**Six-axis bin-picking arm for public colleges and institutes**

**Who and why**
- Technical colleges and research institutes teach and test bottle picking. They buy by framework tender and maintain the equipment themselves.
- They need a six-axis robot arm with a soft gripper and a depth camera. Cabinet and pendant are a separate lot.

**Volume and price**
- 1,000 a year.
- Tender price under €12,000 without the cabinet.

**Performance**
- Payload 5 kg, gripper and camera included; reach 940 mm nominal, waist axis to wrist centre.
- Picks drink bottles 60 mm across, up to 1 kg, without marking them.
- Every axis at least 200°/s; waist at least 300° in all; tool roll at least 300° each way.
- Repeatability 0.1 mm.
- On power loss, neither the arm nor the bottle may drop.

**Fits onto**
- Existing pedestals: four M12 anchors on a 210 mm square. The fixed foot with its sockets stays within 400 × 300 mm.
- Tool flange to ISO 9409-1-31.5-4-M5.
- The buyers' depth camera: 95 × 45 × 43 mm, 230 g, four M3 threads on 24 × 50 mm, power over Ethernet.

**Site**
- Dry rooms, IP40. One 220 V supply, 3.7 kVA, and no other service.
- At most 70 kg, for a small workshop hoist.
- ISO 10218-1.

**Upkeep**
- College technicians restore axis zeros and replace consumables and the hand's cables with hand tools. Changing a consumable must not lose the zeros.

**Maker**
- A medium-sized robot builder with moulding, sheet-metal, assembly, turning, milling and paint shops. Outside suppliers cover gears, forgings, extrusions, electronics, castings, bearings, heat treatment, rubber and plating.

The designer's answer:

**Reach and what it does to the shoulder**

I divide the reach into 85 mm from waist to shoulder, a 420 mm upper arm, and a forearm whose wrist lies 420 mm out and 110 mm up from the elbow. Stretched, that is 85 + 420 + √(420² + 110²) = 939 mm.

The worst static case is this pose with 5 kg. I estimate 14 kg for the upper arm with its reducer parts, 8 for the elbow, 4.5 for the forearm and 2.4 for the wrist. If the hand takes 1.2 kg and the other 3.8 kg sit at the fingers, J5 carries about 12.6 N m. About the shoulder I get (14 × 0.18 + 8 × 0.44 + 4.5 × 0.71 + 7.4 × 0.854) × 9.81 + 12.6 = about 165 N m. The elbow gets about 58 N m.

A 750 W motor of 2.39 N m through 105:1 at 80% gives 200 N m at the shoulder. A 400 W motor of 1.27 N m through 81:1 gives 82 N m at the elbow. Both reducers are cycloidal, with angular-contact bearings that carry the links directly.

**One arm or a fork**

A forked upper arm would load the joints evenly, but it needs a second bearing at each end and encloses the elbow. I put a single arm beside the turret and elbow. Its middle lies 98 mm off the forearm's line, so some 20 kg outboard twist it with 20 × 9.81 × 0.098 = 19 N m. The section is a hollow box about 132 × 70 mm with 6 mm walls. At the shoulder drive's 600 N m peak it bends at about 600,000 / 76,700 = 8 MPa, so strength doesn't set the wall.

**Getting the cables past the waist**

The waist needs a free centre. A motor in line with the axis would block it, so the motor stands on the turret and drives a hollow reducer through 28 and 60 teeth, 78:1 in all. A fixed tube with a 36 mm bore guards the cables. The outstretched arm has about 15 kg m² by my estimate, so the 440 N m peak gives 29 rad/s².

A pin under the turret meets a lug on the base at 140 mm radius. Half the lug and half the sleeve come to 22 mm, so they touch 9° short of half a turn, which leaves ±170° for work. At drive peak the 18 mm pin sees 440 / 0.14 = 3.1 kN about 33 mm below its root: 104,000 / 573 = 181 MPa, under the 345 MPa yield of S355 bar this thick. From full speed it should bend and be renewed, so I leave it soft. Urethane buffers stop J2 and J3; J4 to J6 have only the controller's limits.

Hollow reducers at shoulder and elbow would hide the harness there too. The price aim rules them out: I use solid-centred ones and run the loom up the outside of the arm in a sleeve. Jacketed cables end at a clamp on the turret, and only fine single cores and thin pairs twist through the waist, over 475 mm of free length.

**A slim wrist**

J4 is a size 20 strain-wave unit in line with a 100 W motor inside the elbow. It gives 0.32 × 80 × 0.75 = 19 N m against 12.6 with the wrist turned sideways. For J5, a motor on its own axis would add more than 100 mm to one side of the fork. Instead, a 107 mm long, 150 W motor lies across the 124 mm forearm, and a toothed belt takes its torque 120 mm forward to a 50:1 unit. That unit limits J5 to 16 N m, against 12.6. J6 is in line in the barrel and gives 12 N m, enough for 5 kg carried 245 mm off its axis.

**Holding a bottle without air**

The site has only electricity, so suction or air fingers would need a pump or compressor. Rigid V jaws concentrate the load on thin plastic. I choose four fin-ray fingers in polyurethane: a wedge with thin ribs, whose tip curls toward whatever presses its face.

A NEMA 17 stepper with a Tr8x2 screw moves a crosshead, and two links swing the jaws. At 300 N thrust, each jaw presses with 150 × 20 / 62 = 48 N. The screw's lead angle is atan(2 / 7π) = 5.2°, below the friction angle of about 8.5° at μ = 0.15, so the grip should stay without power. The camera sits beside the gripper on a common plate and looks along the fingers.

**Making a thousand**

Motors and reducers weigh about 29 kg, which leaves 41 kg under the limit. The rest comes to at least 25 kg with aluminium links. If only half of that were castings, iron at 2.7 times the density would bring it to 46 kg. So the base, turret, upper arm, elbow, forearm and barrel are A356, sand-cast and heat-treated. Most are closed hollows that need sand cores, which pressure die casting can't use. They get 1.5° draft and mostly 3 mm of machining stock, and the arm's hollow links have walls of about 6 mm.

Round pieces such as the neck, motor flanges and bolt rings are turned. Lids, brackets and plates are laser-cut, so they need no press tools and can change between tenders. The fingers, pads and ABS forearm covers are injection-moulded. One cover fits both sides, and one pulley serves both ends of the belt.

**Building and looking after it**

Assembly runs from base to hand. The waist reducer goes under the turret, then come the shoulder drive, arm, elbow, J4 drive, forearm and wrist. The harness is laid with the links open; then come the lids and covers, and the hand last. Pilots centre the links and diamond pins clock them. Gauge holes or 6 mm key notches mark each axis's zero.

The encoders' backup cell sits behind a small hatch in the connector plate and is changed with the encoders powered. The hand's cables are a wear part, so they plug in at both ends and are only tied on. Tool roll is taken by a 625 mm free loop, which stands about 270 mm out beside the wrist. Programs must leave it that room.

The J5 belt is a wear part too, and with it off the motor's encoder no longer follows the wrist. So J5 is first driven to zero and the forearm's covers are taken off. A 4 mm pin from the arm's kit goes between the J6 leads into J5's gauge holes and holds the wrist, while the brake holds the motor. With 0.05 mm of play at 43 mm radius, the gear's pulley can turn by 0.05 / 43 × 57.3 × 50 = 3.3°. Half a tooth is 9°, so the new belt finds the old teeth and the zero stays. If a belt has snapped, the motor is driven to its zero and the wrist brought to the pin by hand.

**Check against the brief**

- Payload 5 kg: met statically (J2 165 of 200 N m, J3 58 of 82, J4 12.6 of 19, J5 12.6 of 16), on estimated link masses.
- Reach: met as a nominal size, at 939.2 mm, 0.8 mm under 940.
- Bottles: 60 mm fits, as the open pads stand 60 + 2 × 4 × 62 / 20 = 85 mm apart. 1 kg needs 9.8 N, and two jaws at μ = 0.5 hold 48 N. Grip in fast moves and marking are to be tested. The fingers limit the grasp to 1 kg, though the arm carries more.
- Speed: met; the slowest axis makes 237°/s.
- Waist 340° and tool roll ±360°: met. Cable life in both is to be tested.
- Repeatability: to be tested. The waist gears' backlash of up to 0.18 mm alone gives 0.18 / 45 / 36.6 × 939 = 0.103 mm at the wrist when approached from both sides, which misses 0.1. So programs must approach each point from one side, or the gears must be paired more closely.
- Power loss: met for the arm. The J2 brake holds 3.2 × 105 = 336 N m against 165, J3 121 against 58, J4 26 and J5 24 against 12.6 each, and J6 16 against its drive's 12. The gripper's screw locks at μ = 0.15; greased and shaken, it is to be tested. Below about μ = 0.09 it runs back, and grease can bring it there, so a 1.5 mm lead or a brake on the stepper has to be worked out.
- Foot: met, 331 × 250 mm over the sockets, on the given anchors.
- Tool flange and camera: met, with the given patterns.
- Mass: met. The budget is 54.2 kg; my sum of the links runs nearer 62, so the first arm must be weighed.
- Supply: the motors' ratings add up to 2.25 kW; the draw on 3.7 kVA is to be tested.
- IP40: missed. The gripper's driver board is bare on the elbow, and the waist tube and the cable entries of elbow and forearm leave gaps round the cables. The camera socket's solder cups are open behind the turret's upright, and J5's 4 mm gauge hole leads into the far cover's room; they need a cap and a plug. The board needs a closed cover, with its heat to be tested, and the gaps round the cables need inserts that close on them, the tube's on the turret's side, where the loom turns with it.
- ISO 10218-1: to be assessed with the cabinet. The model has no lifting points for the hoist yet; the turret needs tapped ones, or the manual a way to sling the arm.
- Upkeep: met for zeros, cell, hand cables and J5 belt, which are reached with hand tools; the belt's zero is kept by the pin and the brake. Missed for J6: renewing its encoder's jumper across the wrist cuts the backup supply, and that zero must be set again. J6 needs a backup cell of its own on the motor's side of that jumper; room for it in the barrel has to be worked out. The model still lacks this cell, as well as the board's cover, the cable inserts, the cap and the plug named under IP40. The main harness brings the backup supply to all six encoders and flexes too: if its life test makes it a wear part, the other five motors need cells of their own as well.
- Price: not costed; the parts and the work must be priced against the €12,000 before release. The outside harness, solid-centred reducers, stepper gripper and shared pieces serve it.

One corner stays awkward. With the elbow folded fully down and the shoulder forward or J4 rolled, the forearm can reach the turret before the buffers have spent their travel. This stays open: the corner's angles of J2, J3 and J4 have to be worked out for the arm's manual, and as the cabinet is a separate lot, the buyers must be asked to require a controller that bars this zone. After a hard blow on those buffers, the J3 and J4 bearings need inspection.

design.py (build123d, millimetres) builds the pieces and their assembly, and ends with product, the parts list, where each made piece names the folder of its shop programs. Its other words: bodies: what moves as one, the first standing still; joins: how the copies of a body hold; joints: a tree, each at 0 in the pose drawn; stops: copies that meet at the end of a range; loops: pins that close a linkage; couples: gears, screws, belts and cables; order: each copy with the way it comes from, and how far; show: about six seconds of the product at work; stands: false if it is held, hung or bolted down; mounted: what a wall, door or bench holds; in_place: wound, tied or threaded where it sits; yearly: how many are made in a year; spec: the ratings, loads, sizes and flows of such a product; drives: what moves each axis; tools: tool points with their payload; harnesses: wires and cables with their ends, holds and runs, cut to length; tolerances: datums, sizes and fits that matter, by piece. Part 1 of 5:

FILE: design.py
"""Six-axis handling arm, 5 kg at 940 mm, with a four-finger fin-ray gripper and a depth camera."""
from collections import namedtuple
from functools import cache
from math import acos, copysign, cos, degrees, hypot, pi, radians, sin, tan

from build123d import *


# ---------------------------------------------------------------- axes and pose
SHOULDER_OUT, SHOULDER_UP = 85, 400
UPPER_ARM, ELBOW_OFFSET, FOREARM, FLANGE = 420, 110, 420, 120
LEAN, DIP, BEND = 2.5, 24, 32.5  # J2 forward, J3 down, J5 down
SHOULDER_RANGE, ELBOW_RANGE, OVERRUN = (98, -80), (80, -95), 1  # forward and back, down and up; the stops lie so much further out
PLAY, LEAD, STOCK, DRAFT, WALL = 0.02, 0.5, 3, 1.5, 6  # play comes off a pilot's radius; stock and draft of castings
EDGE_BREAK = 0.3  # the open cut edges of the castings are broken by so much; they are drawn sharp
EASY_PLAY = 0.05  # off the radius of a pilot that places no gear or bearing against another
PITCH = {3: 0.5, 4: 0.7, 5: 0.8, 6: 1, 8: 1.25, 10: 1.5, 12: 1, 25: 1.5}
TAP_DRILL = {3: 2.5, 4: 3.3, 5: 4.2, 6: 5, 8: 6.8, 10: 8.5, 12: 11, 25: 23.5}
CLEAR = {3: 3.4, 4: 4.5, 5: 5.5, 6: 6.6, 8: 9}
DOWEL_LONG, ZERO_KEY = {4: 8, 5: 10, 6: 16}, 6  # at an axis's zero a gauge pin or a key this wide enters both of its links
CORD, THIN_CORD, SQUEEZED = 2, 1.5, 0.8  # O-rings between faces keep this share of their cord
# Lead-in cones, by length and angle: of a bore for an O-ring or for a lip seal's case, and of a shaft for its lip (DIN 3760)
RING_LEAD, CASE_LEAD, BORE_LEAD_ANGLE, LIP_LEAD, LIP_LEAD_ANGLE = 2.2, 1, 30, 5.5, 20
UP, DOWN, NEAR, FAR, REAR, FRONT = (0, 0, 1), (0, 0, -1), (0, -1, 0), (0, 1, 0), (1, 0, 0), (-1, 0, 0)

# ---------------------------------------------------------------- bought drives
Servo = namedtuple("Servo", "size pilot circle screw shaft reach flange length key")
SERVO_750 = Servo(80, 70, 90, 6, 19, 35, 8, 150, 6)
SERVO_400 = Servo(60, 50, 70, 5, 14, 30, 7, 130, 5)
SERVO_150 = Servo(40, 30, 46, 4, 8, 25, 5, 107, 3)
SERVO_100 = Servo(40, 30, 46, 4, 8, 25, 5, 95, 3)
# A reducer's output face lies at z = 0; "seat" and "back" are the depths of the two faces of its case's flange.
Reducer = namedtuple("Reducer", "output face out_circle out_screw out_count body flange seat back length circle screw count bore")
WAIST_GEAR = Reducer(110, 16, 90, 8, 12, 140, 181, 18, 38, 56, 165, 8, 12, 52)
SHOULDER_GEAR = Reducer(124, 14, 110, 6, 16, 136, 160, 38, 56, 66, 148, 6, 16, 30)
ELBOW_GEAR = Reducer(96, 11, 84, 5, 16, 106, 128, 30, 42, 52, 117, 5, 12, 22)
ROLL_GEAR = Reducer(60, 10, 42, 4, 8, 77, 90, 22, 29, 32, 84, 3, 12, 8)
BEND_GEAR = Reducer(52, 10, 36, 4, 8, 63, 79, 22, 29, 32, 71, 4, 8, 8)
TOOL_GEAR = Reducer(52, 10, 42, 4, 8, 63, 79, 22, 29, 32, 71, 4, 8, 8)
ROLL_PLATE, MOTOR_SPIGOT, GREASE_WAY, GREASE_ANGLE, SEALING_CAP = 12, 2.5, 4, 72, (8.2, 4)
ROLL_RECESS, WAIST_MOTOR_RECESS = ROLL_GEAR.length - ROLL_GEAR.back + SQUEEZED * THIN_CORD, MOTOR_SPIGOT + SQUEEZED * CORD
MODULE, PINION_TEETH, WHEEL_TEETH, BACKLASH, PINION_WIDE, PINION_LONG, PINION_HUB = 1.5, 28, 60, 0.08, 14, 28, 34
WAIST_MOTOR_Y = MODULE * (PINION_TEETH + WHEEL_TEETH) / 2
BELT_SPAN, BELT_WIDE, PULLEY_TEETH, PULLEY_D, PULLEY_RIM, PULLEY_WIDE, GROOVE_R, GROOVE_DEEP = 120, 9, 20, 30.7, 36, 11.5, 1.6, 2.2  # HTD 5M

# ---------------------------------------------------------------- end stops and harness clamps
# J2, and J3 going up, run onto urethane buffers, end on, each on a cast lug; at half their length they have taken 140 J and 55 J.
Stop = namedtuple("Stop", "d long stud lug y")
SHOULDER_STOP, ELBOW_STOP, STUD_LONG = Stop(40, 30, 8, 30, -88), Stop(25, 30, 6, 20, -47), 10
SHOULDER_STOP_ARMS, ELBOW_STOP_ARMS = (84, 135), (90, 55)
# Going down, J3 has 5 degrees left before the forearm is at the turret. Two short buffers side by side, 2.4 kN/mm together, take 69 J in 4.8 of them.
FOLD_STOP, FOLD_STOP_PITCH, FOLD_OVERRUN, FOLD_RIB = Stop(30, 15, 8, 36, -42), 32, 0.3, (330, 7)
# J1's sleeved pin meets a cast lug. It stays straight under the drive's peak; from full speed it bends 12 mm, takes 140 J, and is renewed.
WAIST_STOP_R, WAIST_STOP_ANGLE, WAIST_LUG_T, WAIST_LUG_TOP, ROOF_TOP = 140, 15, 18, 163, 140
STOP_PIN_D, STOP_PIN_IN, STOP_SLEEVE, EAR_W = 18, 42, (26, 40), 50
CLAMP, CLAMP_BORE, CLAMP_SCREWS, CLAMP_SEAT = (50, 30, 18), 25, 33, 9  # one half of a block clamp DIN 3015-1, group 3
TURRET_CLAMP_AT, NUT_PLATE_T = (0, -23, 273), 3
# The base's saddle hangs under a carrier on the connector plate, so that both draw out together, with the loop under J1 as their slack.
CARRIER_T, CARRIER_W, CARRIER_AT, CARRIER_FOOT, CARRIER_SCREWS, CARRIER_SADDLE, CORES_D = 4, 20, (32, 42.5), 46, [(0, -21), (0, -38)], (7, 95), 14

# ---------------------------------------------------------------- base
FOOT, FOOT_T, ANCHORS, TOWER_R, BASE_H, DECK_LOW, DECK_TOP = 250, 16, 210, 105, 185, 132, 150
BOX_END, BOX_W, BOX_H, PANEL_Z, PANEL_T = 175, 180, 132, 76, 4
PANEL, PANEL_WINDOW, PANEL_HOLES = (170, 102), (146, 88), (160, 70)
TUBE_D, TUBE_BORE, TUBE_COLLAR, TUBE_SEAT, TUBE_TOP = 42, 36, 50, 4.5, 244
SOLE_D, SOLE_T, SOLE_CIRCLE = 224, 2, 212
BUSH_D, BUSH_LONG, TUBE_SEAL, BOND_AT, DRAIN_Z, DRAIN_MOUTH, DRAIN_SEAL = 45, 5, 55, (70, 110), 138, -102, 6
SOCKETS = dict(power=(-50, 0), encoder=(-9, 22), camera=(-9, -5), gripper=(-9, -27))
EARTHS_AT = [(-25, -33), (-25, -14)]
JUNCTION, JUNCTION_HOLES, JUNCTION_AT, SPACER, TALL_SPACER, BOARD_T = (56, 74), (48, 66), (42, 0), 6, 15, 1.6
CELL_X, CELL_PEGS, CELL_PEG = 18, (6, 23.25), 2.64  # Keystone 2460 holder for an AA cell
HATCH, HATCH_T, HATCH_AT, HATCH_WINDOW, HATCH_SCREWS = (37, 88), 2, (57, 0), (28, 59), 76  # the cell is changed through it from outside

# ---------------------------------------------------------------- turret
TURRET_LOW, TABLE_TOP, PAD_TOP, TABLE_R, KNEE_Z, HUMP_END = DECK_TOP + WAIST_GEAR.back, 216, 250, 100, 300, 110
TURRET_FACE, TURRET_WEB, TURRET_BACK, BOSS_R = -60, -48, -28, 90
LUG_OUT, LUG_TOP, LUG_H = 112, -30, 26
WINDOW_AT, CAMERA_LINK_AT, BRACKET_X, BRACKET_Z = (12, 320), (-50, 286), -72, 250
BRACE_X, BRACE_T, BRACE_FOOT, BRACE_KNEE, CRADLE, CRADLE_ENDS = 62, 11, 66, 21, (86, 96), (208, 26)
CUP_D, CUP_T, CUP_H, CUP_BOSS = 164, 20, 34, 53

# ---------------------------------------------------------------- upper arm
HUB_R, HEAD_R, BEAM_HALF, TROUGH_W, TROUGH_DEEP = 86, 66, 70, 116, 9
ARM_BACK, ARM_SEAT, ARM_PARTING, HUB_FACE, ARM_FACE = -63, -66, -90, -107, -133
Ring = namedtuple("Ring", "outer inner thick seat gear keep_circle keep_angle")
SHOULDER_RING, ELBOW_RING = Ring(128, 68, 6, -104, SHOULDER_GEAR, 80, 165), Ring(99, 48, 5, -103, ELBOW_GEAR, 64, 32)
WAIST_RING = Ring(106, 74, 5, DECK_LOW, WAIST_GEAR, None, None)
BAR_Z, BAR_SCREWS, BAR_TIE, BAR, CORE_HOLES_Z, PLUG_D = 219, 102, 36, (120, 18, 4), (165, 250), 52
SLEEVE_D, LINER_D, LINER_LONG, SADDLE_T, SADDLE_SCREWS, SADDLE_LONG = 19, 24, 24, 1.2, 40, 54
ARM_EARTH_Z, ARM_DRAIN, ELBOW_ZERO_X = 280, 22, 14

# ---------------------------------------------------------------- elbow
LOBE_R, ELBOW_HALF, ELBOW_TOP, ELBOW_FLOOR, ELBOW_REAR = 72, 60, 176, 59, 69
NECK_R, NECK_SEAM, NOSE_END, ROLL_SEAT, ELBOW_PAD = 53, -90, -106, -102, 8
GROMMET_AT, LID, LID_T, LID_Z, LID_HOLES, LID_GROMMET = (9, 125), (106, 100), 2, 120, (92, 86), (10, 4)
DRIVER, DRIVER_T, DRIVER_HOLES, DRIVER_AT = (70, 56), 2.4, (62, 30), (16, -22)
ELBOW_LUG = (-99, 44)
ELBOW_GLAND, PILLAR_Y, PILLAR = (-4, 150), -33, (14, 20)

# ---------------------------------------------------------------- forearm, measured from the wrist centre
FORE_R, FORE_HALF, FORK_HALF, FORK_ROOT, FORE_END, STUB_END, STUB_R, NECK_KNEE = 46, 62, 48, 86, 233, 266, 43, 292
NECK_PILOT, NECK_CIRCLE = 58, 72
COVER_DEEP, COVER_WALL, COVER_EDGE, NOTCH_R, COVER_RIM, FORE_NOSE = 20, 2.4, 7, 5.3, 41.5, -3
COVER_FILLET = COVER_WALL / 2  # in each inside corner; the screws' heads seat on the flat within it
COVER_SCREWS = [(FORE_NOSE - COVER_RIM, 0), (85, COVER_RIM), (85, -COVER_RIM), (227, COVER_RIM), (227, -COVER_RIM)]
BEND_OUTPUT, BELT_PLATE_Y, BELT_PLATE, BELT_SLOTS, PULLEY_Y = -33, -52, (52, 70, 4), (32, 58), -66
TOP_PAD_X = 191
FORE_HATCH_X, FORE_HATCH = 158, (110, 62, 12)  # under the far cover
FORE_GROMMET, FORE_CLIP_Z, CLIP_W, CLIP_T, CLIP_TAB = (198, 30), -26, 12, 2, 1.6

# ---------------------------------------------------------------- wrist and tool, along the tool's axis
BARREL_R, BARREL_REAR, BARREL_SEAM, RING_END, RING_RECESS, WRIST_BOSSES = 45, -48, 100, 116, 111, (78, 72)
IDLE_BEARING, TRUNNION_D, TRUNNION_SPIGOT, TRUNNION_CIRCLE, TRUNNION_T = (40, 52, 7), 70, 54, 62, 4
IDLE_JOURNAL, IDLE_SEAT = IDLE_BEARING[0] - 0.02, IDLE_BEARING[1] + 0.03  # bearing 6808: bonded in the barrel, floating on the trunnion
BARREL_PAD, BARREL_TIE_Z = (46.5, 22, 52), 43  # the flat along the barrel's back: its height over the axis, its width and its front end
WRIST_LID_D, WRIST_LID_SEAT, WRIST_LID_CIRCLE, WRIST_OPENING, IDLE_WALL, WRIST_TIE_Z = 76, -46, 66, 56, 34, -30
ISO_CIRCLE, ISO_PILOT, ISO_RECESS = 31.5, 40, 20  # ISO 9409-1-31.5-4-M5
ADAPTER_T, ADAPTER_SPIGOT, PLATE_T, PLATE_R = 6, 16, 5, 44
CAMERA, CAMERA_X, CAMERA_HOLES = (45, 95, 43), -44, (24, 50)
GRIPPER_X, STEPPER, STEPPER_LONG, STEPPER_HOLES, STEPPER_PILOT, SCREW_LEAD = 10, 42, 40, 31, 22, 2  # NEMA 17
FRAME_T, LEG_W, LEG_T, FINGER_PITCH, JAW_T, PIN_D = 5, 14.6, 8, 34, 2, 3
PIVOT, CRANK, ROOT_HOLES, CROSS_Z, CROSSHEAD, LINK_T, NUT_HOLES = (37, 25), (17, 30), [(31, 40), (41, 40)], 18, (14, 42, 8), 6, 16
JAW_SPARE_HOLES, ROOT_SPACER = [(36, 40), (31, 31)], 5
NUT_FLANGE, NUT_BARREL, STEPPER_SPIGOT, GRIP_OPEN, COLLAR = 4, 12, 2, 4, (16, 8)
FINGER_ROOT_W, FINGER_TIP_W, ROOT_W, SKIN, PAD_T, PAD_CAP, PAD_GROOVES, RIBS = 19, 13, 15, 1.8, 1.8, 6, 3, 6
FINGER_ROOT, FINGER_TIP, FINGER_FACE, ROOT_T, TIP_T, SPLAY = 45, 109, 26, 20, 4.5, 8
BOTTLE_R, BOTTLE_Z, BOTTLE_FOOT, BOTTLE_OUT = 30, 87, -76, 120

# ---------------------------------------------------------------- where each link and drive lies
WORLD = Location()
ARM = Pos(-SHOULDER_OUT, 0, SHOULDER_UP) * Rot(0, -LEAN, 0)
ELBOW = ARM * Pos(0, 0, UPPER_ARM) * Rot(0, -DIP, 0)
FORE = ELBOW * Pos(-FOREARM, 0, ELBOW_OFFSET)
WRIST = FORE * Rot(0, -90 - BEND, 0)
PLATE = WRIST * Pos(0, 0, FLANGE + ADAPTER_T)
HAND = PLATE * Pos(GRIPPER_X, 0, PLATE_T + STEPPER_LONG)


def facing(at, out, x=None):
    """The plane through a point whose normal points out."""
    across, normal = Vector(x or (FAR if out[0] else REAR)), Vector(out)
    return Plane(origin=at, z_dir=out, x_dir=across - normal * across.dot(normal))


def put_at(frame, at, out, x=None):
    return frame * facing(at, out, x).location


ROLL_MOTOR = ROLL_GEAR.back + ROLL_PLATE
ROLL_OUTPUT = FOREARM + ROLL_SEAT - ROLL_MOTOR
J1 = put_at(WORLD, (0, 0, DECK_TOP), DOWN)
J2 = put_at(WORLD, (-SHOULDER_OUT, ARM_SEAT, SHOULDER_UP), NEAR)
J2_OUT = put_at(ARM, (0, ARM_SEAT, 0), NEAR)
J3 = put_at(ELBOW, (0, ARM_SEAT, 0), NEAR)
J3_OUT = put_at(ARM, (0, ARM_SEAT, UPPER_ARM), NEAR)
J4 = put_at(FORE, (ROLL_OUTPUT, 0, 0), FRONT)
J5 = put_at(FORE, (0, BEND_OUTPUT, 0), FAR)
J5_OUT = put_at(WRIST, (0, BEND_OUTPUT, 0), FAR)
J6 = WRIST * Pos(0, 0, FLANGE)
M1 = put_at(WORLD, (0, WAIST_MOTOR_Y, PAD_TOP), DOWN)
M2 = J2 * Pos(0, 0, -SHOULDER_GEAR.back - CUP_H) * Rot(0, 0, -90)
M3 = put_at(ELBOW, (0, ELBOW_PAD, 0), NEAR)
M4 = J4 * Pos(0, 0, -ROLL_MOTOR)
M5 = put_at(FORE, (BELT_SPAN, BELT_PLATE_Y, 0), NEAR)
M6 = J6 * Pos(0, 0, -ROLL_MOTOR)
PINION = M1 * Pos(0, 0, SERVO_750.reach - PINION_LONG)
PULLEYS = [put_at(FORE, (BELT_SPAN, PULLEY_Y - PULLEY_WIDE, 0), FAR), put_at(FORE, (0, PULLEY_Y, 0), NEAR)]
PANEL_ON = put_at(WORLD, (BOX_END, 0, PANEL_Z), REAR)
LID_ON = put_at(ELBOW, (ELBOW_REAR, 0, LID_Z), REAR)
BAR_SEAT = ARM_FACE + 0.5
BAR_ON = put_at(ARM, (0, BAR_SEAT, BAR_Z), NEAR)
BRACKET_T, BRACKET_W, BRACKET_OUT, BRACKET_LEG, BRACKET_EAR = 4, 56, 71, 30, 18
BRACKET_HOLE = BRACKET_LEG - 9
BRACKET_ON = put_at(WORLD, (BRACKET_X, TURRET_FACE, BRACKET_Z), NEAR)
CARRIER_ON = put_at(PANEL_ON, (*CARRIER_AT, 0), DOWN, FRONT)
SADDLES = [BRACKET_ON * Pos(0, BRACKET_HOLE, BRACKET_OUT), BAR_ON * Pos(0, 0, BAR[2]),
           put_at(ELBOW, (GROMMET_AT[0] - LINER_D / 2, PILLAR_Y, GROMMET_AT[1]), REAR, UP),
           put_at(CARRIER_ON, (-CARRIER_SADDLE[0], -CARRIER_T, CARRIER_SADDLE[1]), NEAR)]
CLAMP_ON, HATCH_ON = put_at(WORLD, TURRET_CLAMP_AT, FAR), PANEL_ON * Pos(*HATCH_AT, PANEL_T)
WRIST_LID_ON = WRIST * Pos(0, 0, WRIST_LID_SEAT - LID_T)
TRUNNION_ON = put_at(FORE, (0, BEND_GEAR.seat - BEND_OUTPUT, 0), FAR)
JUNCTION_ON = put_at(PANEL_ON, (*JUNCTION_AT, -TALL_SPACER), DOWN)
DRIVER_ON = ELBOW * Pos(*DRIVER_AT, ELBOW_TOP - 2 + SPACER)


# ================================================================ patterns and machined features
def polar(r, angle):
    return r * cos(radians(angle)), r * sin(radians(angle))


def bolt_circle(d, count, start=0.0, centre=(0, 0)):
    return [(centre[0] + u, centre[1] + v) for u, v in (polar(d / 2, start + 360 * k / count) for k in range(count))]


def corners(w, h, centre=(0, 0)):
    return [(centre[0] + i * w / 2, centre[1] + j * h / 2) for i, j in ((1, 1), (-1, 1), (-1, -1), (1, -1))]


def pair(apart, centre=(0, 0)):
    return bolt_circle(apart, 2, 0, centre)


def output_holes(gear, centre=(0, 0)):
    return bolt_circle(gear.out_circle, gear.out_count, 0, centre)


def dowel_hole(gear, centre=(0, 0)):
    return bolt_circle(gear.out_circle, 1, 180 / gear.out_count, centre)


def dowel_size(gear):
    return min(gear.out_screw, max(DOWEL_LONG))


def crank_circle(gear):
    return (gear.output - 16 + gear.bore) / 2, (gear.output - 16 - gear.bore) / 4


def grease_way(gear):
    return bolt_circle(crank_circle(gear)[0], 1, GREASE_ANGLE)


def rear_pilot(gear):
    return gear.body - 7


def from_behind(points):
    return [(u, -v) for u, v in points]


def case_holes(gear, centre=(0, 0)):
    return bolt_circle(gear.circle, gear.count, 180 / gear.count, centre)


def motor_holes(servo, centre=(0, 0)):
    return bolt_circle(servo.circle, 4, 45, centre)


def keep_holes(ring, centre=(0, 0)):
    return bolt_circle(ring.keep_circle, 2, ring.keep_angle, centre)


def spots(out, level, points):
    """Points of the face that is square to one axis, at that level; each is given by its two other coordinates."""
    k = [abs(c) for c in out].index(1)
    return [(*p[:k], level, *p[k:]) for p in points]


# at: the mouths; out: toward the tool; over: how far metal may stand above the mouth
Cut = namedtuple("Cut", "kind at out size depth over through")
MIDDLE = [(0, 0)]


def drilled(out, level, points, d, depth, through=True):
    return Cut("drill", spots(out, level, points), out, d, depth, 0, through)


def countersunk(out, level, points, screw, depth):
    return Cut("sink", spots(out, level, points), out, screw, depth, 0, True)


def tapped(out, level, points, screw, depth, through=False):
    return Cut("tap", spots(out, level, points), out, screw, depth, 0, through)


def reamed(out, level, points, d, depth, through=True):
    return Cut("ream", spots(out, level, points), out, d, depth, 0, through)


def dowelled(out, level, points, d):
    return reamed(out, level, points, d, DOWEL_LONG[d] / 2 + 1, False)


def pinned(out, level, points, d):
    """For one half of a dowel: the reamer stops short, and leaves a shoulder that keeps the pin from wandering."""
    return reamed(out, level, points, d, DOWEL_LONG[d] / 2 + 0.2, False)


def recess(out, level, points, d, depth, over=0):
    return Cut("recess", spots(out, level, points), out, d, depth, over, False)


def seat(out, level, points, d, depth):
    """An H7 bore with a lead-in."""
    return Cut("seat", spots(out, level, points), out, d, depth, 0, False)


def seal_seat(out, level, points, d, depth, lead):
    """An H7 bore with a cone that leads a seal in. size: its diameter and the cone's length."""
    return Cut("seal_seat", spots(out, level, points), out, (d, lead), depth, 0, False)


def flare(lead, angle=BORE_LEAD_ANGLE):
    """By how much a lead-in cone changes a radius."""
    return lead * tan(radians(angle))


def pocket(out, level, points, size, depth, over=0):
    """size: width, height and corner radius."""
    return Cut("pocket", spots(out, level, points), out, size, depth, over, False)


def zero_notch(out, level, centre, depth, long=14, across=False):
    return pocket(out, level, [centre], (long, ZERO_KEY, 2.2) if across else (ZERO_KEY, long, 2.2), depth)


def faced(out, level, centre, size, over=2 * STOCK):
    return Cut("face", spots(out, level, [centre]), out, size, 0, over, False)


def pilot_hole(cut):
    """Diameter and full depth of the drill that goes ahead of a tap or reamer."""
    if cut.kind == "tap":
        return TAP_DRILL[cut.size], cut.depth + 2.5 * PITCH[cut.size]
    return round(cut.size - (0.2 if cut.size <= 13 else 0.5), 1), cut.depth + 1


def chamfered(profile):
    """The corners of a turned profile; a third number breaks that corner by so much."""
    points = []
    for before, corner, after in zip([profile[-1], *profile], profile, [*profile[1:], profile[0]]):
        for other in (before, after) if len(corner) == 3 else ():
            share = corner[2] / hypot(other[0] - corner[0], other[1] - corner[1])
            points.append((corner[0] + (other[0] - corner[0]) * share, corner[1] + (other[1] - corner[1]) * share))
        if len(corner) == 2:
            points.append(corner)
    return points


def turned(profile, on=Plane.XY):
    """A profile of (radius, height) revolved about the plane's normal."""
    with BuildPart() as part:
        with BuildSketch(Plane(on.origin, on.x_dir, -on.y_dir)):
            with BuildLine():
                Polyline(*chamfered(profile), close=True)
            make_face()
        revolve(axis=Axis(on.origin, on.z_dir))
    return part.part


def tube(outer, inner, low, high, on=Plane.XY):
    return turned([(inner / 2, low), (outer / 2, low), (outer / 2, high), (inner / 2, high)], on)


def cutter(cut):
    """What one feature takes away, with its mouth at the origin."""
    if cut.kind in ("face", "pocket"):
        with BuildPart() as block:
            with BuildSketch(Plane.XY.offset(-cut.depth)):
                RectangleRounded(*cut.size) if cut.kind == "pocket" else Rectangle(*cut.size)
            extrude(amount=cut.depth + cut.over)
        return block.part
    if cut.kind == "seal_seat":
        r, lead = cut.size[0] / 2, cut.size[1]
        return turned([(0, 0), (r + flare(lead), 0), (r, -lead), (r, -cut.depth), (0, -cut.depth)])
    r = cut.size / 2
    wall = [(r, cut.over), (r, -cut.depth)]
    if cut.kind == "seat":
        wall = [(r + LEAD, 0), (r, -LEAD), (r, -cut.depth)]
    if cut.kind == "ream":
        wall = [(r + 0.3, 0), (r, -0.3), (r, -cut.depth)]
    if cut.kind == "sink":
        head, r = 1.12 * cut.size, CLEAR[cut.size] / 2  # ISO 10642
        wall = [(head, 0), (r, r - head), (r, -cut.depth)]
    floor = [(0, -cut.depth - (0.3 * cut.size if cut.kind == "drill" and not cut.through else 0))]
    if cut.kind in ("tap", "ream") and not cut.through:
        d, deep = pilot_hole(cut)
        floor = [(d / 2, -cut.depth), (d / 2, -deep), (0, -deep - 0.3 * d)]
    return turned([(0, wall[0][1]), *wall, *floor])


def machine(cuts):
    """Takes the features off the part that is being built."""
    tools = [(cut, cutter(cut)) for cut in cuts.values()]
    add([facing(at, cut.out).location * tool for cut, tool in tools for at in cut.at], mode=Mode.SUBTRACT)


def drafted(outline, on, height, edge=0):
    """An outline on a parting plane, drawn out with draft; a negative height goes to the back. Its far edge is rounded."""
    with BuildPart() as part:
        with BuildSketch(on):
            add(outline)
        extrude(amount=height)
        way = on.z_dir * copysign(1, height)
        draft([f for f in part.faces() if abs(f.normal_at().dot(way)) < 0.5], Plane(on.origin, z_dir=way), DRAFT)
        if edge:
            fillet(part.faces().sort_by(Axis(on.origin, way))[-1].edges(), edge)
    return part.part


def rounded(*points):
    """A polygon of (u, v) or (u, v, corner radius)."""
    with BuildSketch() as sketch:
        with BuildLine():
            Polyline(*[p[:2] for p in points], close=True)
        make_face()
        for u, v, radius in (p for p in points if len(p) == 3):
            fillet(sketch.vertices().sort_by_distance((u, v, 0))[0], radius)
    return sketch.sketch


def oblong(u0, u1, v0, v1, radius):
    return rounded((u0, v0, radius), (u1, v0, radius), (u1, v1, radius), (u0, v1, radius))


def wrapped(*circles):
    """The outline of a band laid counter-clockwise round circles (u, v, radius)."""
    spans = []
    for a, b in zip(circles, [*circles[1:], circles[0]]):
        way = Vector(b[:2]) - Vector(a[:2])
        normal = way.normalized().rotate(Axis.Z, -degrees(acos((a[2] - b[2]) / way.length)))
        spans.append((Vector(a[:2]) + normal * a[2], Vector(b[:2]) + normal * b[2]))
    with BuildSketch() as sketch:
        with BuildLine():
            for (start, end), (following, _) in zip(spans, [*spans[1:], spans[0]]):
                Line(start, end)
                TangentArc(end, following, tangent=end - start)
        make_face()
    return sketch.sketch


def block(x, y, z, edge=0):
    """A box between the limits along each axis, with all edges rounded."""
    with BuildPart() as part:
        with Locations((x[0], y[0], z[0])):
            Box(x[1] - x[0], y[1] - y[0], z[1] - z[0], align=Align.MIN)
        if edge:
            fillet(part.edges(), edge)
    return part.part


def boss(at, out, d, height, slope=3):
    """A cast cone with a broken edge."""
    return turned([(0, 0), (d / 2, 0), (d / 2 - height * tan(radians(slope)), height, 1), (0, height)], facing(at, out))


def end_draft(on, low, high):
    """What is kept of a round form that lies in the parting: its two ends get draft. The plane's u is the pull."""
    back = 200 * tan(radians(DRAFT))
    with BuildPart() as part:
        with BuildSketch(on):
            add(rounded((0, low), (200, low + back), (200, high - back), (0, high), (-200, high - back), (-200, low + back)))
        extrude(amount=600, both=True)
    return part.part


def side(y):
    """The plane of the arm's side view at y: its u is x and its v is z."""
    return facing((0, y, 0), NEAR)


def stop_lug(stop, place, root, end=None, rim=4):
    """The cast lug under a buffer, from one y to another. Its place in the side view has its u along the buffer."""
    half = stop.d / 2 + rim
    end = stop.y + copysign(stop.d / 2 + 3, stop.y - root) if end is None else end
    return drafted(place * oblong(-stop.lug, 0, -half, half, 3), side(root), root - end, 1)


def stud_hole(stop, place, root):
    """Square to the lug's drafted flank."""
    on = Plane(side(root).location * place * Rot(0, copysign(DRAFT, stop.y - root), 0) * Pos(0, 0, root - stop.y))
    return Cut("tap", [tuple(on.origin)], tuple(on.x_dir), stop.stud, STUD_LONG + 2, 0, False)


# ================================================================ base
DRAIN_AT, = from_behind(grease_way(WAIST_GEAR))


@cache
def base_casting():
    parting, lean = Plane.XY.offset(-STOCK), BASE_H * tan(radians(DRAFT))
    with BuildPart() as casting:
        add(drafted(oblong(-FOOT / 2, FOOT / 2, -FOOT / 2, FOOT / 2, 22), parting, FOOT_T + STOCK, 3))
        add(turned([(0, 0), (TOWER_R + 6, 0), (TOWER_R + 6, FOOT_T - 1), (TOWER_R + 1.5, FOOT_T + 2), (TOWER_R, FOOT_T + 7),
                    (TOWER_R - lean + 1, BASE_H, 1.5),
                    (95, BASE_H, 1.5), (93.5, DECK_TOP - 5, 3), (68, DECK_TOP - 5), (63, DECK_TOP + 3 + STOCK), (0, DECK_TOP + 3 + STOCK)]))
        add(drafted(oblong(20, BOX_END + 2 * STOCK, -BOX_W / 2, BOX_W / 2, 6), parting, BOX_H + STOCK, 3))
        # the lug of the J1 stop, on a thick part of the roof
        roof, turn = Plane.XY.offset(BOX_H - 1), Rot(0, 0, WAIST_STOP_ANGLE)
        add(drafted(turn * oblong(84, WAIST_STOP_R + 20, -34, 34, 8), roof, ROOF_TOP - BOX_H + 1, 3))
        add(drafted(turn * oblong(97, WAIST_STOP_R + 16, -WAIST_LUG_T / 2 - 0.5, WAIST_LUG_T / 2 + 0.5, 3), roof, WAIST_LUG_TOP - BOX_H + 1, 1.5))
    return casting.part


@cache
def base_core():
    with BuildPart() as core:
        add(turned([(0, -30), (TOWER_R - WALL - 2, -30), (TOWER_R - WALL, -STOCK), (TOWER_R - WALL - 3, DECK_LOW + 3, 5), (62, DECK_LOW + 3),
                    (58, DECK_LOW - 2), (0, DECK_LOW - 2)]))
        add(block((30, BOX_END - 9), (-PANEL_WINDOW[0] / 2 - 9, PANEL_WINDOW[0] / 2 + 9), (9, BOX_H - 7), 5))
        for at in spots(REAR, BOX_END, corners(*PANEL_HOLES, (0, PANEL_Z))):
            add(boss(at, FRONT, 15, 18), mode=Mode.SUBTRACT)
        add(block((DRAIN_AT[0] - 8, DRAIN_AT[0] + 8), (-TOWER_R, -50), (DRAIN_Z - 7, DECK_TOP), 3), mode=Mode.SUBTRACT)
    return core.part


BASE_CUTS = dict(
    sole=faced(DOWN, 0, (28, -3), (316, 264), STOCK),
    dowels=reamed(DOWN, 0, [(-70, 110), (70, -110)], 8, FOOT_T),
    cover=recess(DOWN, 0, MIDDLE, SOLE_D + 1, SOLE_T + 0.5),
    cover_screws=tapped(DOWN, SOLE_T + 0.5, bolt_circle(SOLE_CIRCLE, 4, 45), 3, 8),
    under_deck=recess(DOWN, DECK_LOW, MIDDLE, 108, 0, 2),
    bush=recess(DOWN, DECK_LOW, MIDDLE, BUSH_D, BUSH_LONG),
    deck=recess(UP, DECK_TOP + 3, MIDDLE, 134, 0, STOCK),
    pilot=seat(UP, DECK_TOP + 3, MIDDLE, WAIST_GEAR.output, 3),
    collar=recess(UP, DECK_TOP, MIDDLE, TUBE_COLLAR + 0.6, TUBE_SEAT),
    tube=seat(UP, DECK_TOP - TUBE_SEAT, MIDDLE, TUBE_D, DECK_TOP - TUBE_SEAT - DECK_LOW),
    carrier=drilled(UP, DECK_TOP, output_holes(WAIST_GEAR), CLEAR[8], DECK_TOP - DECK_LOW),
    washers=recess(UP, FOOT_T, corners(ANCHORS, ANCHORS), 28, 1.5),
    anchors=drilled(DOWN, 0, corners(ANCHORS, ANCHORS), 14, FOOT_T),  # four M12
    dowel=dowelled(UP, DECK_TOP, from_behind(dowel_hole(WAIST_GEAR)), dowel_size(WAIST_GEAR)),
    zero=zero_notch(UP, BASE_H, (0, 2 - TABLE_R), 6),
    drain_seal=recess(UP, DECK_TOP, [DRAIN_AT], DRAIN_SEAL + 2 * THIN_CORD, SQUEEZED * THIN_CORD),
    drain=drilled(UP, DECK_TOP, [DRAIN_AT], GREASE_WAY, DECK_TOP - DRAIN_Z, False),
    bond_face=recess(UP, FOOT_T, [BOND_AT], 26, 1.5),
    bond=tapped(DOWN, 0, [BOND_AT], 6, FOOT_T, True),
    panel=faced(REAR, BOX_END, (0, BOX_H / 2), (BOX_W + 4, BOX_H + 10), 2 * STOCK),
    window=pocket(REAR, BOX_END, [(0, PANEL_Z)], (*PANEL_WINDOW, 8), 20),
    panel_screws=tapped(REAR, BOX_END, corners(*PANEL_HOLES, (0, PANEL_Z)), 4, 10))
BASE_JIG = dict(drain_way=drilled(NEAR, DRAIN_MOUTH, [(DRAIN_AT[0], DRAIN_Z)], TAP_DRILL[6], round(DRAIN_AT[1] - DRAIN_MOUTH) + 1, False),
                drain_plug=tapped(NEAR, DRAIN_MOUTH, [(DRAIN_AT[0], DRAIN_Z)], 6, 10))


def make_base():
    with BuildPart() as base:
        add(base_casting())
        add(base_core(), mode=Mode.SUBTRACT)
        machine(BASE_CUTS | BASE_JIG)
    return base.part


SOLE_CUTS = dict(screws=countersunk(DOWN, 0, bolt_circle(SOLE_CIRCLE, 4, 45), 3, SOLE_T))


def make_sole_cover():  # the harness's loop under J1 lies on it
    with BuildPart() as cover:
        with BuildSketch():
            Circle(SOLE_D / 2)
        extrude(amount=SOLE_T)
        machine(SOLE_CUTS)
    return cover.part


TUBE_PROFILE = [(TUBE_BORE / 2, -12, LEAD), (TUBE_D / 2 - PLAY, -12, LEAD), (TUBE_D / 2 - PLAY, -TUBE_SEAT), (TUBE_COLLAR / 2, -TUBE_SEAT),
                (TUBE_COLLAR / 2, -SQUEEZED * CORD), (TUBE_D / 2 - PLAY, -SQUEEZED * CORD),
                (TUBE_D / 2 - PLAY, TUBE_TOP - DECK_TOP - LIP_LEAD), (TUBE_D / 2 - PLAY - flare(LIP_LEAD, LIP_LEAD_ANGLE), TUBE_TOP - DECK_TOP),
                (TUBE_BORE / 2, TUBE_TOP - DECK_TOP, LEAD)]


def make_cable_tube():
    with BuildPart() as part:
        add(turned(TUBE_PROFILE))
    return part.part


HOOD_CUTOUT, HOOD_HOLES = (35, 65), (32, 83)  # bulkhead housing of size 10B


def make_connector_plate():
    with BuildPart() as plate:
        with BuildSketch():
            RectangleRounded(*PANEL, 4)
            with Locations(*corners(*PANEL_HOLES), *[(CARRIER_AT[0] - u, CARRIER_AT[1] + v) for u, v in CARRIER_SCREWS]):
                Circle(CLEAR[4] / 2, mode=Mode.SUBTRACT)
            with Locations(HATCH_AT):
                RectangleRounded(*HATCH_WINDOW, 2, mode=Mode.SUBTRACT)
            with Locations(SOCKETS["power"]):
                RectangleRounded(*HOOD_CUTOUT, 2, mode=Mode.SUBTRACT)
            with Locations(SOCKETS["encoder"]):
                Circle(10.2, mode=Mode.SUBTRACT)
            with Locations(SOCKETS["camera"], SOCKETS["gripper"]):
                Circle(6.2, mode=Mode.SUBTRACT)
        extrude(amount=PANEL_T)
        machine(PANEL_CUTS)
    return plate.part


PANEL_CUTS = dict(hood=tapped(UP, PANEL_T, corners(*HOOD_HOLES, SOCKETS["power"]), 4, PANEL_T, True),
                  earth=tapped(UP, PANEL_T, EARTHS_AT, 4, PANEL_T, True),
                  board=tapped(UP, PANEL_T, corners(*JUNCTION_HOLES, JUNCTION_AT), 3, PANEL_T, True),
                  hatch=tapped(UP, PANEL_T, bolt_circle(HATCH_SCREWS, 2, 90, HATCH_AT), 3, PANEL_T, True))


def make_cell_hatch():  # the junction board stands between it and the power terminals
    with BuildPart() as hatch:
        with BuildSketch():
            RectangleRounded(*HATCH, 4)
            with Locations(*bolt_circle(HATCH_SCREWS, 2, 90)):
                Circle(CLEAR[3] / 2, mode=Mode.SUBTRACT)
        extrude(amount=HATCH_T)
    return hatch.part


CARRIER_CUTS = dict(foot=tapped(DOWN, 0, CARRIER_SCREWS, 4, CARRIER_T, True),
                    saddle=tapped(NEAR, -CARRIER_T, pair(SADDLE_SCREWS, (-CARRIER_SADDLE[0], CARRIER_SADDLE[1])), 4, CARRIER_T, True))


def carrier_head():
    """The carrier's wide end, round the saddle's screws."""
    neck, half, (left, right) = CARRIER_W / 2, BAR[1] / 2, [s * SADDLE_LONG / 2 - CARRIER_SADDLE[0] for s in (-1, 1)]
    return rounded((-neck, -2 * half), (neck, -2 * half), (neck, -half, 3), (right, -half, 3), (right, half, 3), (left, half, 3), (left, -half, 3),
                   (-neck, -half, 3))


def make_saddle_carrier():
    t, reach = CARRIER_T, CARRIER_SADDLE[1]
    with BuildPart() as carrier:
        with BuildSketch(Plane.YZ):
            add(rounded((-CARRIER_FOOT, 0), (0, 0, 2 * t), (0, reach), (-t, reach), (-t, t, t), (-CARRIER_FOOT, t)))
        extrude(amount=CARRIER_W / 2, both=True)
        with BuildSketch(Plane.XZ):
            add(Pos(0, reach) * carrier_head())
        extrude(amount=t)
        machine(CARRIER_CUTS)
    return carrier.part


# ================================================================ turret
SHOULDER, EAR = (-SHOULDER_OUT, SHOULDER_UP), polar(-WAIST_STOP_R, WAIST_STOP_ANGLE)
SHOULDER_STOPS = [Pos(*SHOULDER) * Rot(0, 0, angle + s * OVERRUN) * Pos(0, arm) * Rot(0, 0, 90 - 90 * s)
                  * Pos((BEAM_HALF - HEAD_R) * arm / UPPER_ARM - BEAM_HALF - SHOULDER_STOP.long, 0)
                  for s, angle, arm in zip((1, -1), SHOULDER_RANGE, SHOULDER_STOP_ARMS)]
SHOULDER_ZERO, STOP_SCREW_Z, EAR_FACE = (156, 1, 247.5), STOP_PIN_IN - 10, TURRET_FACE + 1


def turret_brace():
    """A wall on the far side of the upright runs from the table round the underside of the J2 drive and back, and makes a box of them"""
    inner, outer, foot, floor = BRACE_X, BRACE_X + BRACE_T, TABLE_TOP - 6, PAD_TOP - 11
    (front,), (rear,) = [bolt_circle(2 * CRADLE[0], 1, angle, SHOULDER) for angle in CRADLE_ENDS]
    with BuildSketch() as outline:
        add(rounded((-outer, foot), (outer, foot), (outer, KNEE_Z + 25, 30), rear, SHOULDER, front, (-outer, foot + 14, 20)))
        with BuildSketch(mode=Mode.PRIVATE) as room:
            add(rounded((-inner - 8, floor, 6), (inner, floor, 3.5), (inner, KNEE_Z + 21, 18), (rear[0] - BRACE_T - 3, rear[1]),
                        (front[0] + BRACE_T + 2, front[1])))
            with Locations(SHOULDER):
                Circle(CRADLE[1], mode=Mode.SUBTRACT)
            fillet([room.vertices().sort_by(Axis.X)[0], room.vertices().sort_by(Axis.Y)[-1]], 6)
        add(room.sketch, mode=Mode.SUBTRACT)
        with Locations(SHOULDER):
            Circle(CRADLE[0] + 0.5, mode=Mode.SUBTRACT)
        fillet([outline.vertices().sort_by_distance((*end, 0))[0] for end in (front, rear)], 3.5)
    with BuildPart() as wall:
        add(drafted(outline.sketch, side(TURRET_WEB), TURRET_WEB - BRACE_FOOT - 1))
        with BuildSketch(Plane.YZ):
            add(rounded((TURRET_WEB, TURRET_LOW), (BRACE_FOOT, TURRET_LOW), (BRACE_FOOT, TABLE_TOP + 10, 10), (BRACE_KNEE, KNEE_Z, 40),
                        (TURRET_WEB, SHOULDER_UP + 100)))
        extrude(amount=2 * TABLE_R, both=True, mode=Mode.INTERSECT)
    return wall.part


@cache
def turret_casting():
    parting, low, wide = side(TURRET_WEB), TURRET_LOW - 5.5, TABLE_R + 1
    upright = wrapped((*SHOULDER, BOSS_R), (-wide + 4, low + 4, 4), (wide - 4, low + 4, 4), (wide - 30, KNEE_Z - 11, 30))
    x, z = SHOULDER[0] - LUG_OUT, SHOULDER[1] + LUG_TOP
    lug = rounded((x, z, 2), (x + 3, z - LUG_H, 18), (x + 50, z - LUG_H, 2), (x + 50, z, 2))
    slab = oblong(-wide - 12, wide + 12, low - 0.3, TABLE_TOP + 2, 6)
    with BuildPart() as casting:
        # the table over the J1 reducer, with the hump that holds the gears
        add(drafted(slab, parting, 60))
        add(drafted(slab, parting, -185))
        flank = [(BRACE_X + 7, 195, 6), (BRACE_X + 7, GEAR_ROOM - 3, 6), (44, PAD_TOP + 7, 10)]
        add(drafted(rounded(*flank, *[(-x, z, radius) for x, z, radius in flank[::-1]]), parting, TURRET_WEB - HUMP_END))
        with BuildSketch(Plane.XY.offset(low - 5)):
            add(wrapped((0, 0, TABLE_R), (wide - 5, TURRET_WEB, 6), (0, 0, TABLE_R), (38, 104, 8), (-38, 104, 8),
                        (0, 0, TABLE_R), (5 - wide, TURRET_WEB, 6)))
        extrude(amount=100, mode=Mode.INTERSECT)
        add(drafted(upright, parting, TURRET_WEB - TURRET_FACE, 3))
        # rim and boss on the far side, round a pocket
        with BuildPart():
            add(drafted(upright, parting, TURRET_WEB - TURRET_BACK - STOCK, 2))
            with BuildSketch(mode=Mode.PRIVATE) as hollow:
                add(upright)
                offset(amount=-13)
                with Locations(SHOULDER):
                    Circle(BOSS_R - 2, mode=Mode.SUBTRACT)
                add(rounded((-SHOULDER_OUT - 15, PAD_TOP + 16), (BRACE_X + 5, PAD_TOP + 16), (BRACE_X + 5, SHOULDER_UP + BOSS_R), (-SHOULDER_OUT - 135, SHOULDER_UP + BOSS_R)),
                    mode=Mode.INTERSECT)
                fillet(hollow.vertices(), 8)
            add(drafted(hollow.sketch, side(TURRET_BACK + STOCK), TURRET_BACK + STOCK - TURRET_WEB - 1, 4), mode=Mode.SUBTRACT)
        add(drafted(lug, parting, 10, 1.5))
        add(drafted(lug, parting, -14, 1.5))
        add(turret_brace())
        # the lugs of the J2 stops, the ear for the J1 stop pin and the boss of the harness clamp
        for place in SHOULDER_STOPS:
            add([stop_lug(SHOULDER_STOP, place, TURRET_WEB), stop_lug(SHOULDER_STOP, place, TURRET_WEB, TURRET_BACK)])
        front = EAR[0] - EAR_W / 2
        chin = rounded((front + 3, low + 20), (4 - wide, low + 20), (front + 20, KNEE_Z + 25), (front + 9, KNEE_Z + 25), (front - 13, KNEE_Z - 18, 4))
        add([drafted(chin, parting, 9, 2), drafted(chin, parting, -18, 2)])
        ear = oblong(front, 12 - wide, low + 0.3, TURRET_LOW + STOP_PIN_IN + 11, 4)
        add([drafted(ear, parting, TURRET_WEB - y, 2) for y in (EAR_FACE, EAR[1] + EAR_W / 2)])
        x, y, z = TURRET_CLAMP_AT
        add(drafted(oblong(x - CLAMP[0] / 2 - 3, x + CLAMP[0] / 2 + 3, PAD_TOP, z + CLAMP[1] / 2 + 3, 4), parting, TURRET_WEB - y, 1))
    return casting.part


@cache
def turret_core():
    r = WAIST_GEAR.body / 2 - STOCK
    return turned([(0, TURRET_LOW - 52), (r, TURRET_LOW - 50), (r, TURRET_LOW + 17, 2), (47, TURRET_LOW + 17, 2), (47, TURRET_LOW + 40, 2),
                   (0, TURRET_LOW + 40)])


GEAR_ROOM = TURRET_LOW + 43
TURRET_CUTS = dict(
    sole=faced(DOWN, TURRET_LOW, (-29, 7), (274, 224), 8),
    pilot=seal_seat(DOWN, TURRET_LOW, MIDDLE, WAIST_GEAR.body, 20, RING_LEAD),
    gear_room=recess(DOWN, TURRET_LOW + 20, MIDDLE, 100, 23),
    seal=seal_seat(DOWN, GEAR_ROOM, MIDDLE, TUBE_SEAL, 7, CASE_LEAD),
    tube=recess(DOWN, GEAR_ROOM + 7, MIDDLE, BUSH_D, PAD_TOP - GEAR_ROOM + 1),
    case=tapped(DOWN, TURRET_LOW, case_holes(WAIST_GEAR), 8, 17),
    stop_pin=reamed(DOWN, TURRET_LOW, [EAR], STOP_PIN_D, STOP_PIN_IN + 0.5, False),
    waist_zero=zero_notch(DOWN, TURRET_LOW, (0, -2 - TABLE_R), 6),
    pad=pocket(UP, PAD_TOP, [(0, 74)], (2 * BRACE_X - 4, 98, 11), 0, 6),
    motor_pilot=seat(UP, PAD_TOP, [(0, WAIST_MOTOR_Y)], SERVO_750.pilot, WAIST_MOTOR_RECESS),
    pinion=recess(UP, PAD_TOP - WAIST_MOTOR_RECESS, [(0, WAIST_MOTOR_Y)], 48, 33),
    motor=tapped(UP, PAD_TOP, motor_holes(SERVO_750, (0, WAIST_MOTOR_Y)), 6, 13.5),
    grease=tapped(FAR, HUMP_END, [(0, GEAR_ROOM)], 6, 21, True),
    boss=recess(FAR, TURRET_BACK, [SHOULDER], CUP_D + 4, 0, STOCK),
    bore=seat(FAR, TURRET_BACK, [SHOULDER], SHOULDER_GEAR.body, TURRET_BACK - TURRET_FACE),
    shoulder=tapped(FAR, TURRET_BACK, case_holes(SHOULDER_GEAR, SHOULDER), 6, 14),
    shoulder_zero=dowelled(NEAR, TURRET_FACE, bolt_circle(*SHOULDER_ZERO, SHOULDER), 6),
    window=recess(NEAR, TURRET_FACE, [WINDOW_AT], 44, 14),
    clamp=drilled(NEAR, TURRET_FACE, pair(CLAMP_SCREWS, TURRET_CLAMP_AT[::2]), CLEAR[6], TURRET_CLAMP_AT[1] - TURRET_FACE),
    camera_socket=tapped(NEAR, TURRET_FACE, [CAMERA_LINK_AT], 12, TURRET_WEB - TURRET_FACE + 1, True),
    bracket=tapped(NEAR, TURRET_FACE, pair(SADDLE_SCREWS, (BRACKET_X, BRACKET_Z - BRACKET_HOLE)), 5, 11))
TURRET_JIG = dict(zip(("front_buffer", "rear_buffer"), (stud_hole(SHOULDER_STOP, place, TURRET_WEB) for place in SHOULDER_STOPS)),
                  stop_screw=drilled(NEAR, EAR_FACE, [(EAR[0], TURRET_LOW + STOP_SCREW_Z)], CLEAR[6], EAR_W / 2))


def make_turret():
    with BuildPart() as turret:
        add(turret_casting())
        add(turret_core(), mode=Mode.SUBTRACT)
        machine(TURRET_CUTS | TURRET_JIG)
    return turret.part


STOP_HEAD = -STOP_SLEEVE[1]
STOP_PIN_PROFILE = [(0, STOP_HEAD - 3), (STOP_SLEEVE[0] / 2 - 1, STOP_HEAD - 3, LEAD), (STOP_SLEEVE[0] / 2 - 1, STOP_HEAD, LEAD),
                    (STOP_PIN_D / 2 - PLAY, STOP_HEAD), (STOP_PIN_D / 2 - PLAY, STOP_PIN_IN, 1), (0, STOP_PIN_IN)]
STOP_PIN_CUTS = dict(screw=tapped(NEAR, -STOP_PIN_D / 2, [(0, STOP_SCREW_Z)], 6, STOP_PIN_D, True))


def make_stop_pin():  # left soft, so that it bends and doesn't break
    with BuildPart() as pin:
        add(turned(STOP_PIN_PROFILE))
        machine(STOP_PIN_CUTS)
    return pin.part

CUP_PROFILE = [(SHOULDER_GEAR.body / 2, RING_LEAD), (SHOULDER_GEAR.body / 2 + flare(RING_LEAD), 0),
               (CUP_D / 2, 0, LEAD), (CUP_D / 2, CUP_T, 1), (CUP_BOSS, CUP_T), (CUP_BOSS, CUP_H, 1),
               (SERVO_750.pilot / 2, CUP_H, LEAD), (SERVO_750.pilot / 2, CUP_H - 4),
               (23.5 + flare(CASE_LEAD), CUP_H - 4), (23.5, CUP_H - 4 - CASE_LEAD), (23.5, CUP_H - 16), (19, CUP_H - 16), (19, 12), (SHOULDER_GEAR.body / 2, 12)]
CUP_CUTS = dict(case=drilled(UP, CUP_T, case_holes(SHOULDER_GEAR), CLEAR[6], CUP_T), motor=tapped(UP, CUP_H, motor_holes(SERVO_750), 6, 14),
                grease=tapped(UP, CUP_T, bolt_circle(124, 1, 180), 6, CUP_T - 12, True))


def make_shoulder_motor_flange():
    with BuildPart() as cup:
        add(turned(CUP_PROFILE))
        machine(CUP_CUTS)
    return cup.part


# ================================================================ upper arm
HEAD = (0, UPPER_ARM)
HUB_ROOM, HEAD_ROOM = 92, 68
LUG_ROOT = ARM_BACK - 1
FOLD_STOPS = [FOLD_STOP, FOLD_STOP._replace(y=FOLD_STOP.y + FOLD_STOP_PITCH)]
FOLD_SEAT = ELBOW_LUG[1] - LUG_ROOT * tan(radians(DRAFT)) - FOLD_STOP.long  # the drafted flanks of the two lugs are parallel
ELBOW_STOPS = [Pos(*HEAD) * Rot(0, 0, ELBOW_RANGE[0] + FOLD_OVERRUN) * Pos(-ELBOW_STOP_ARMS[0], FOLD_SEAT) * Rot(0, 0, 90),
               Pos(*HEAD) * Rot(0, 0, ELBOW_RANGE[1] - OVERRUN) * Pos(LOBE_R + ELBOW_STOP.long, ELBOW_STOP_ARMS[1]) * Rot(0, 0, 180)]
ARM_EARTH_Y = ARM_FACE + TROUGH_DEEP + 1.5


def trough(skin, low, high):
    """The shallow hollow of the arm's face, in which the harness lies."""
    r = (TROUGH_W ** 2 / 4 + TROUGH_DEEP ** 2) / (2 * TROUGH_DEEP)
    return tube(2 * (r + skin), 0, low, high, facing((0, ARM_FACE + TROUGH_DEEP - r, 0), UP))


@cache
def upper_arm_casting():
    parting = side(ARM_PARTING)
    with BuildSketch() as outline:
        add(wrapped((0, 0, BEAM_HALF), (*HEAD, HEAD_R)))
        Circle(HUB_R)
        fillet(outline.vertices().filter_by_position(Axis.Y, 20, HUB_R), 50)
    with BuildPart() as casting:
        add(drafted(outline.sketch, parting, ARM_PARTING - ARM_FACE, 4))
        add(drafted(outline.sketch, parting, ARM_PARTING - ARM_BACK, 4))
        step = HUB_FACE - ARM_FACE
        add(turned([(0, 0), (68, 0), (73, 1), (HUB_R + 1, 4), (HUB_R + 12, step + 1), (0, step + 1)], side(HUB_FACE)), mode=Mode.SUBTRACT)
        add(turned([(0, -1), (52, -1, 1.5), (58, step + 1), (0, step + 1)], facing((0, HUB_FACE, UPPER_ARM), NEAR)), mode=Mode.SUBTRACT)
        add(trough(0, 0, UPPER_ARM - 12), mode=Mode.SUBTRACT)
        for at in spots(NEAR, ARM_FACE + 6, pair(BAR_SCREWS, (0, BAR_Z))):
            add(boss(at, NEAR, 16, 8))
        with BuildPart():  # the lugs of the J3 stops, clear of the elbow's lobe
            add([stop_lug(FOLD_STOPS[1], ELBOW_STOPS[0], LUG_ROOT, rim=0.5), stop_lug(ELBOW_STOP, ELBOW_STOPS[1], LUG_ROOT)])
            add(boss((0, 10, UPPER_ARM), NEAR, 2 * LOBE_R + 7.5, 80, DRAFT), mode=Mode.SUBTRACT)
    return casting.part


@cache
def upper_arm_core():
    with BuildPart() as core:
        add(block((WALL - HEAD_R, HEAD_R - WALL), (ARM_FACE + WALL, ARM_BACK - WALL), (HUB_R + 12, UPPER_ARM - 64), 6))
        add(trough(WALL, 0, UPPER_ARM), mode=Mode.SUBTRACT)
        # the walls are thicker under the J3 lugs, where the rear J2 buffer strikes, and at the earth screw
        add(block((-40, BEAM_HALF), (ARM_BACK - 2 * WALL, ARM_BACK), (CORE_HOLES_Z[1] + 32, UPPER_ARM), 4), mode=Mode.SUBTRACT)
        add(block((HEAD_R - 2 * WALL - 1, BEAM_HALF), (ARM_FACE, ARM_BACK), (0, SHOULDER_STOP_ARMS[1] + 28), 4), mode=Mode.SUBTRACT)
        add(boss((0, ARM_EARTH_Y, ARM_EARTH_Z), FAR, 16, 13), mode=Mode.SUBTRACT)
        # a rib takes the long J3 lug's moment to the front wall
        add(block((-BEAM_HALF, 0), (ARM_FACE, ARM_BACK), (FOLD_RIB[0], sum(FOLD_RIB)), 3), mode=Mode.SUBTRACT)
        for at in spots(FAR, ARM_FACE, pair(BAR_SCREWS, (0, BAR_Z))):
            add(boss(at, FAR, 24, 19), mode=Mode.SUBTRACT)
        for z in CORE_HOLES_Z:
            add(boss((0, ARM_BACK - 10, z), FAR, PLUG_D - 4, 35))
    return core.part
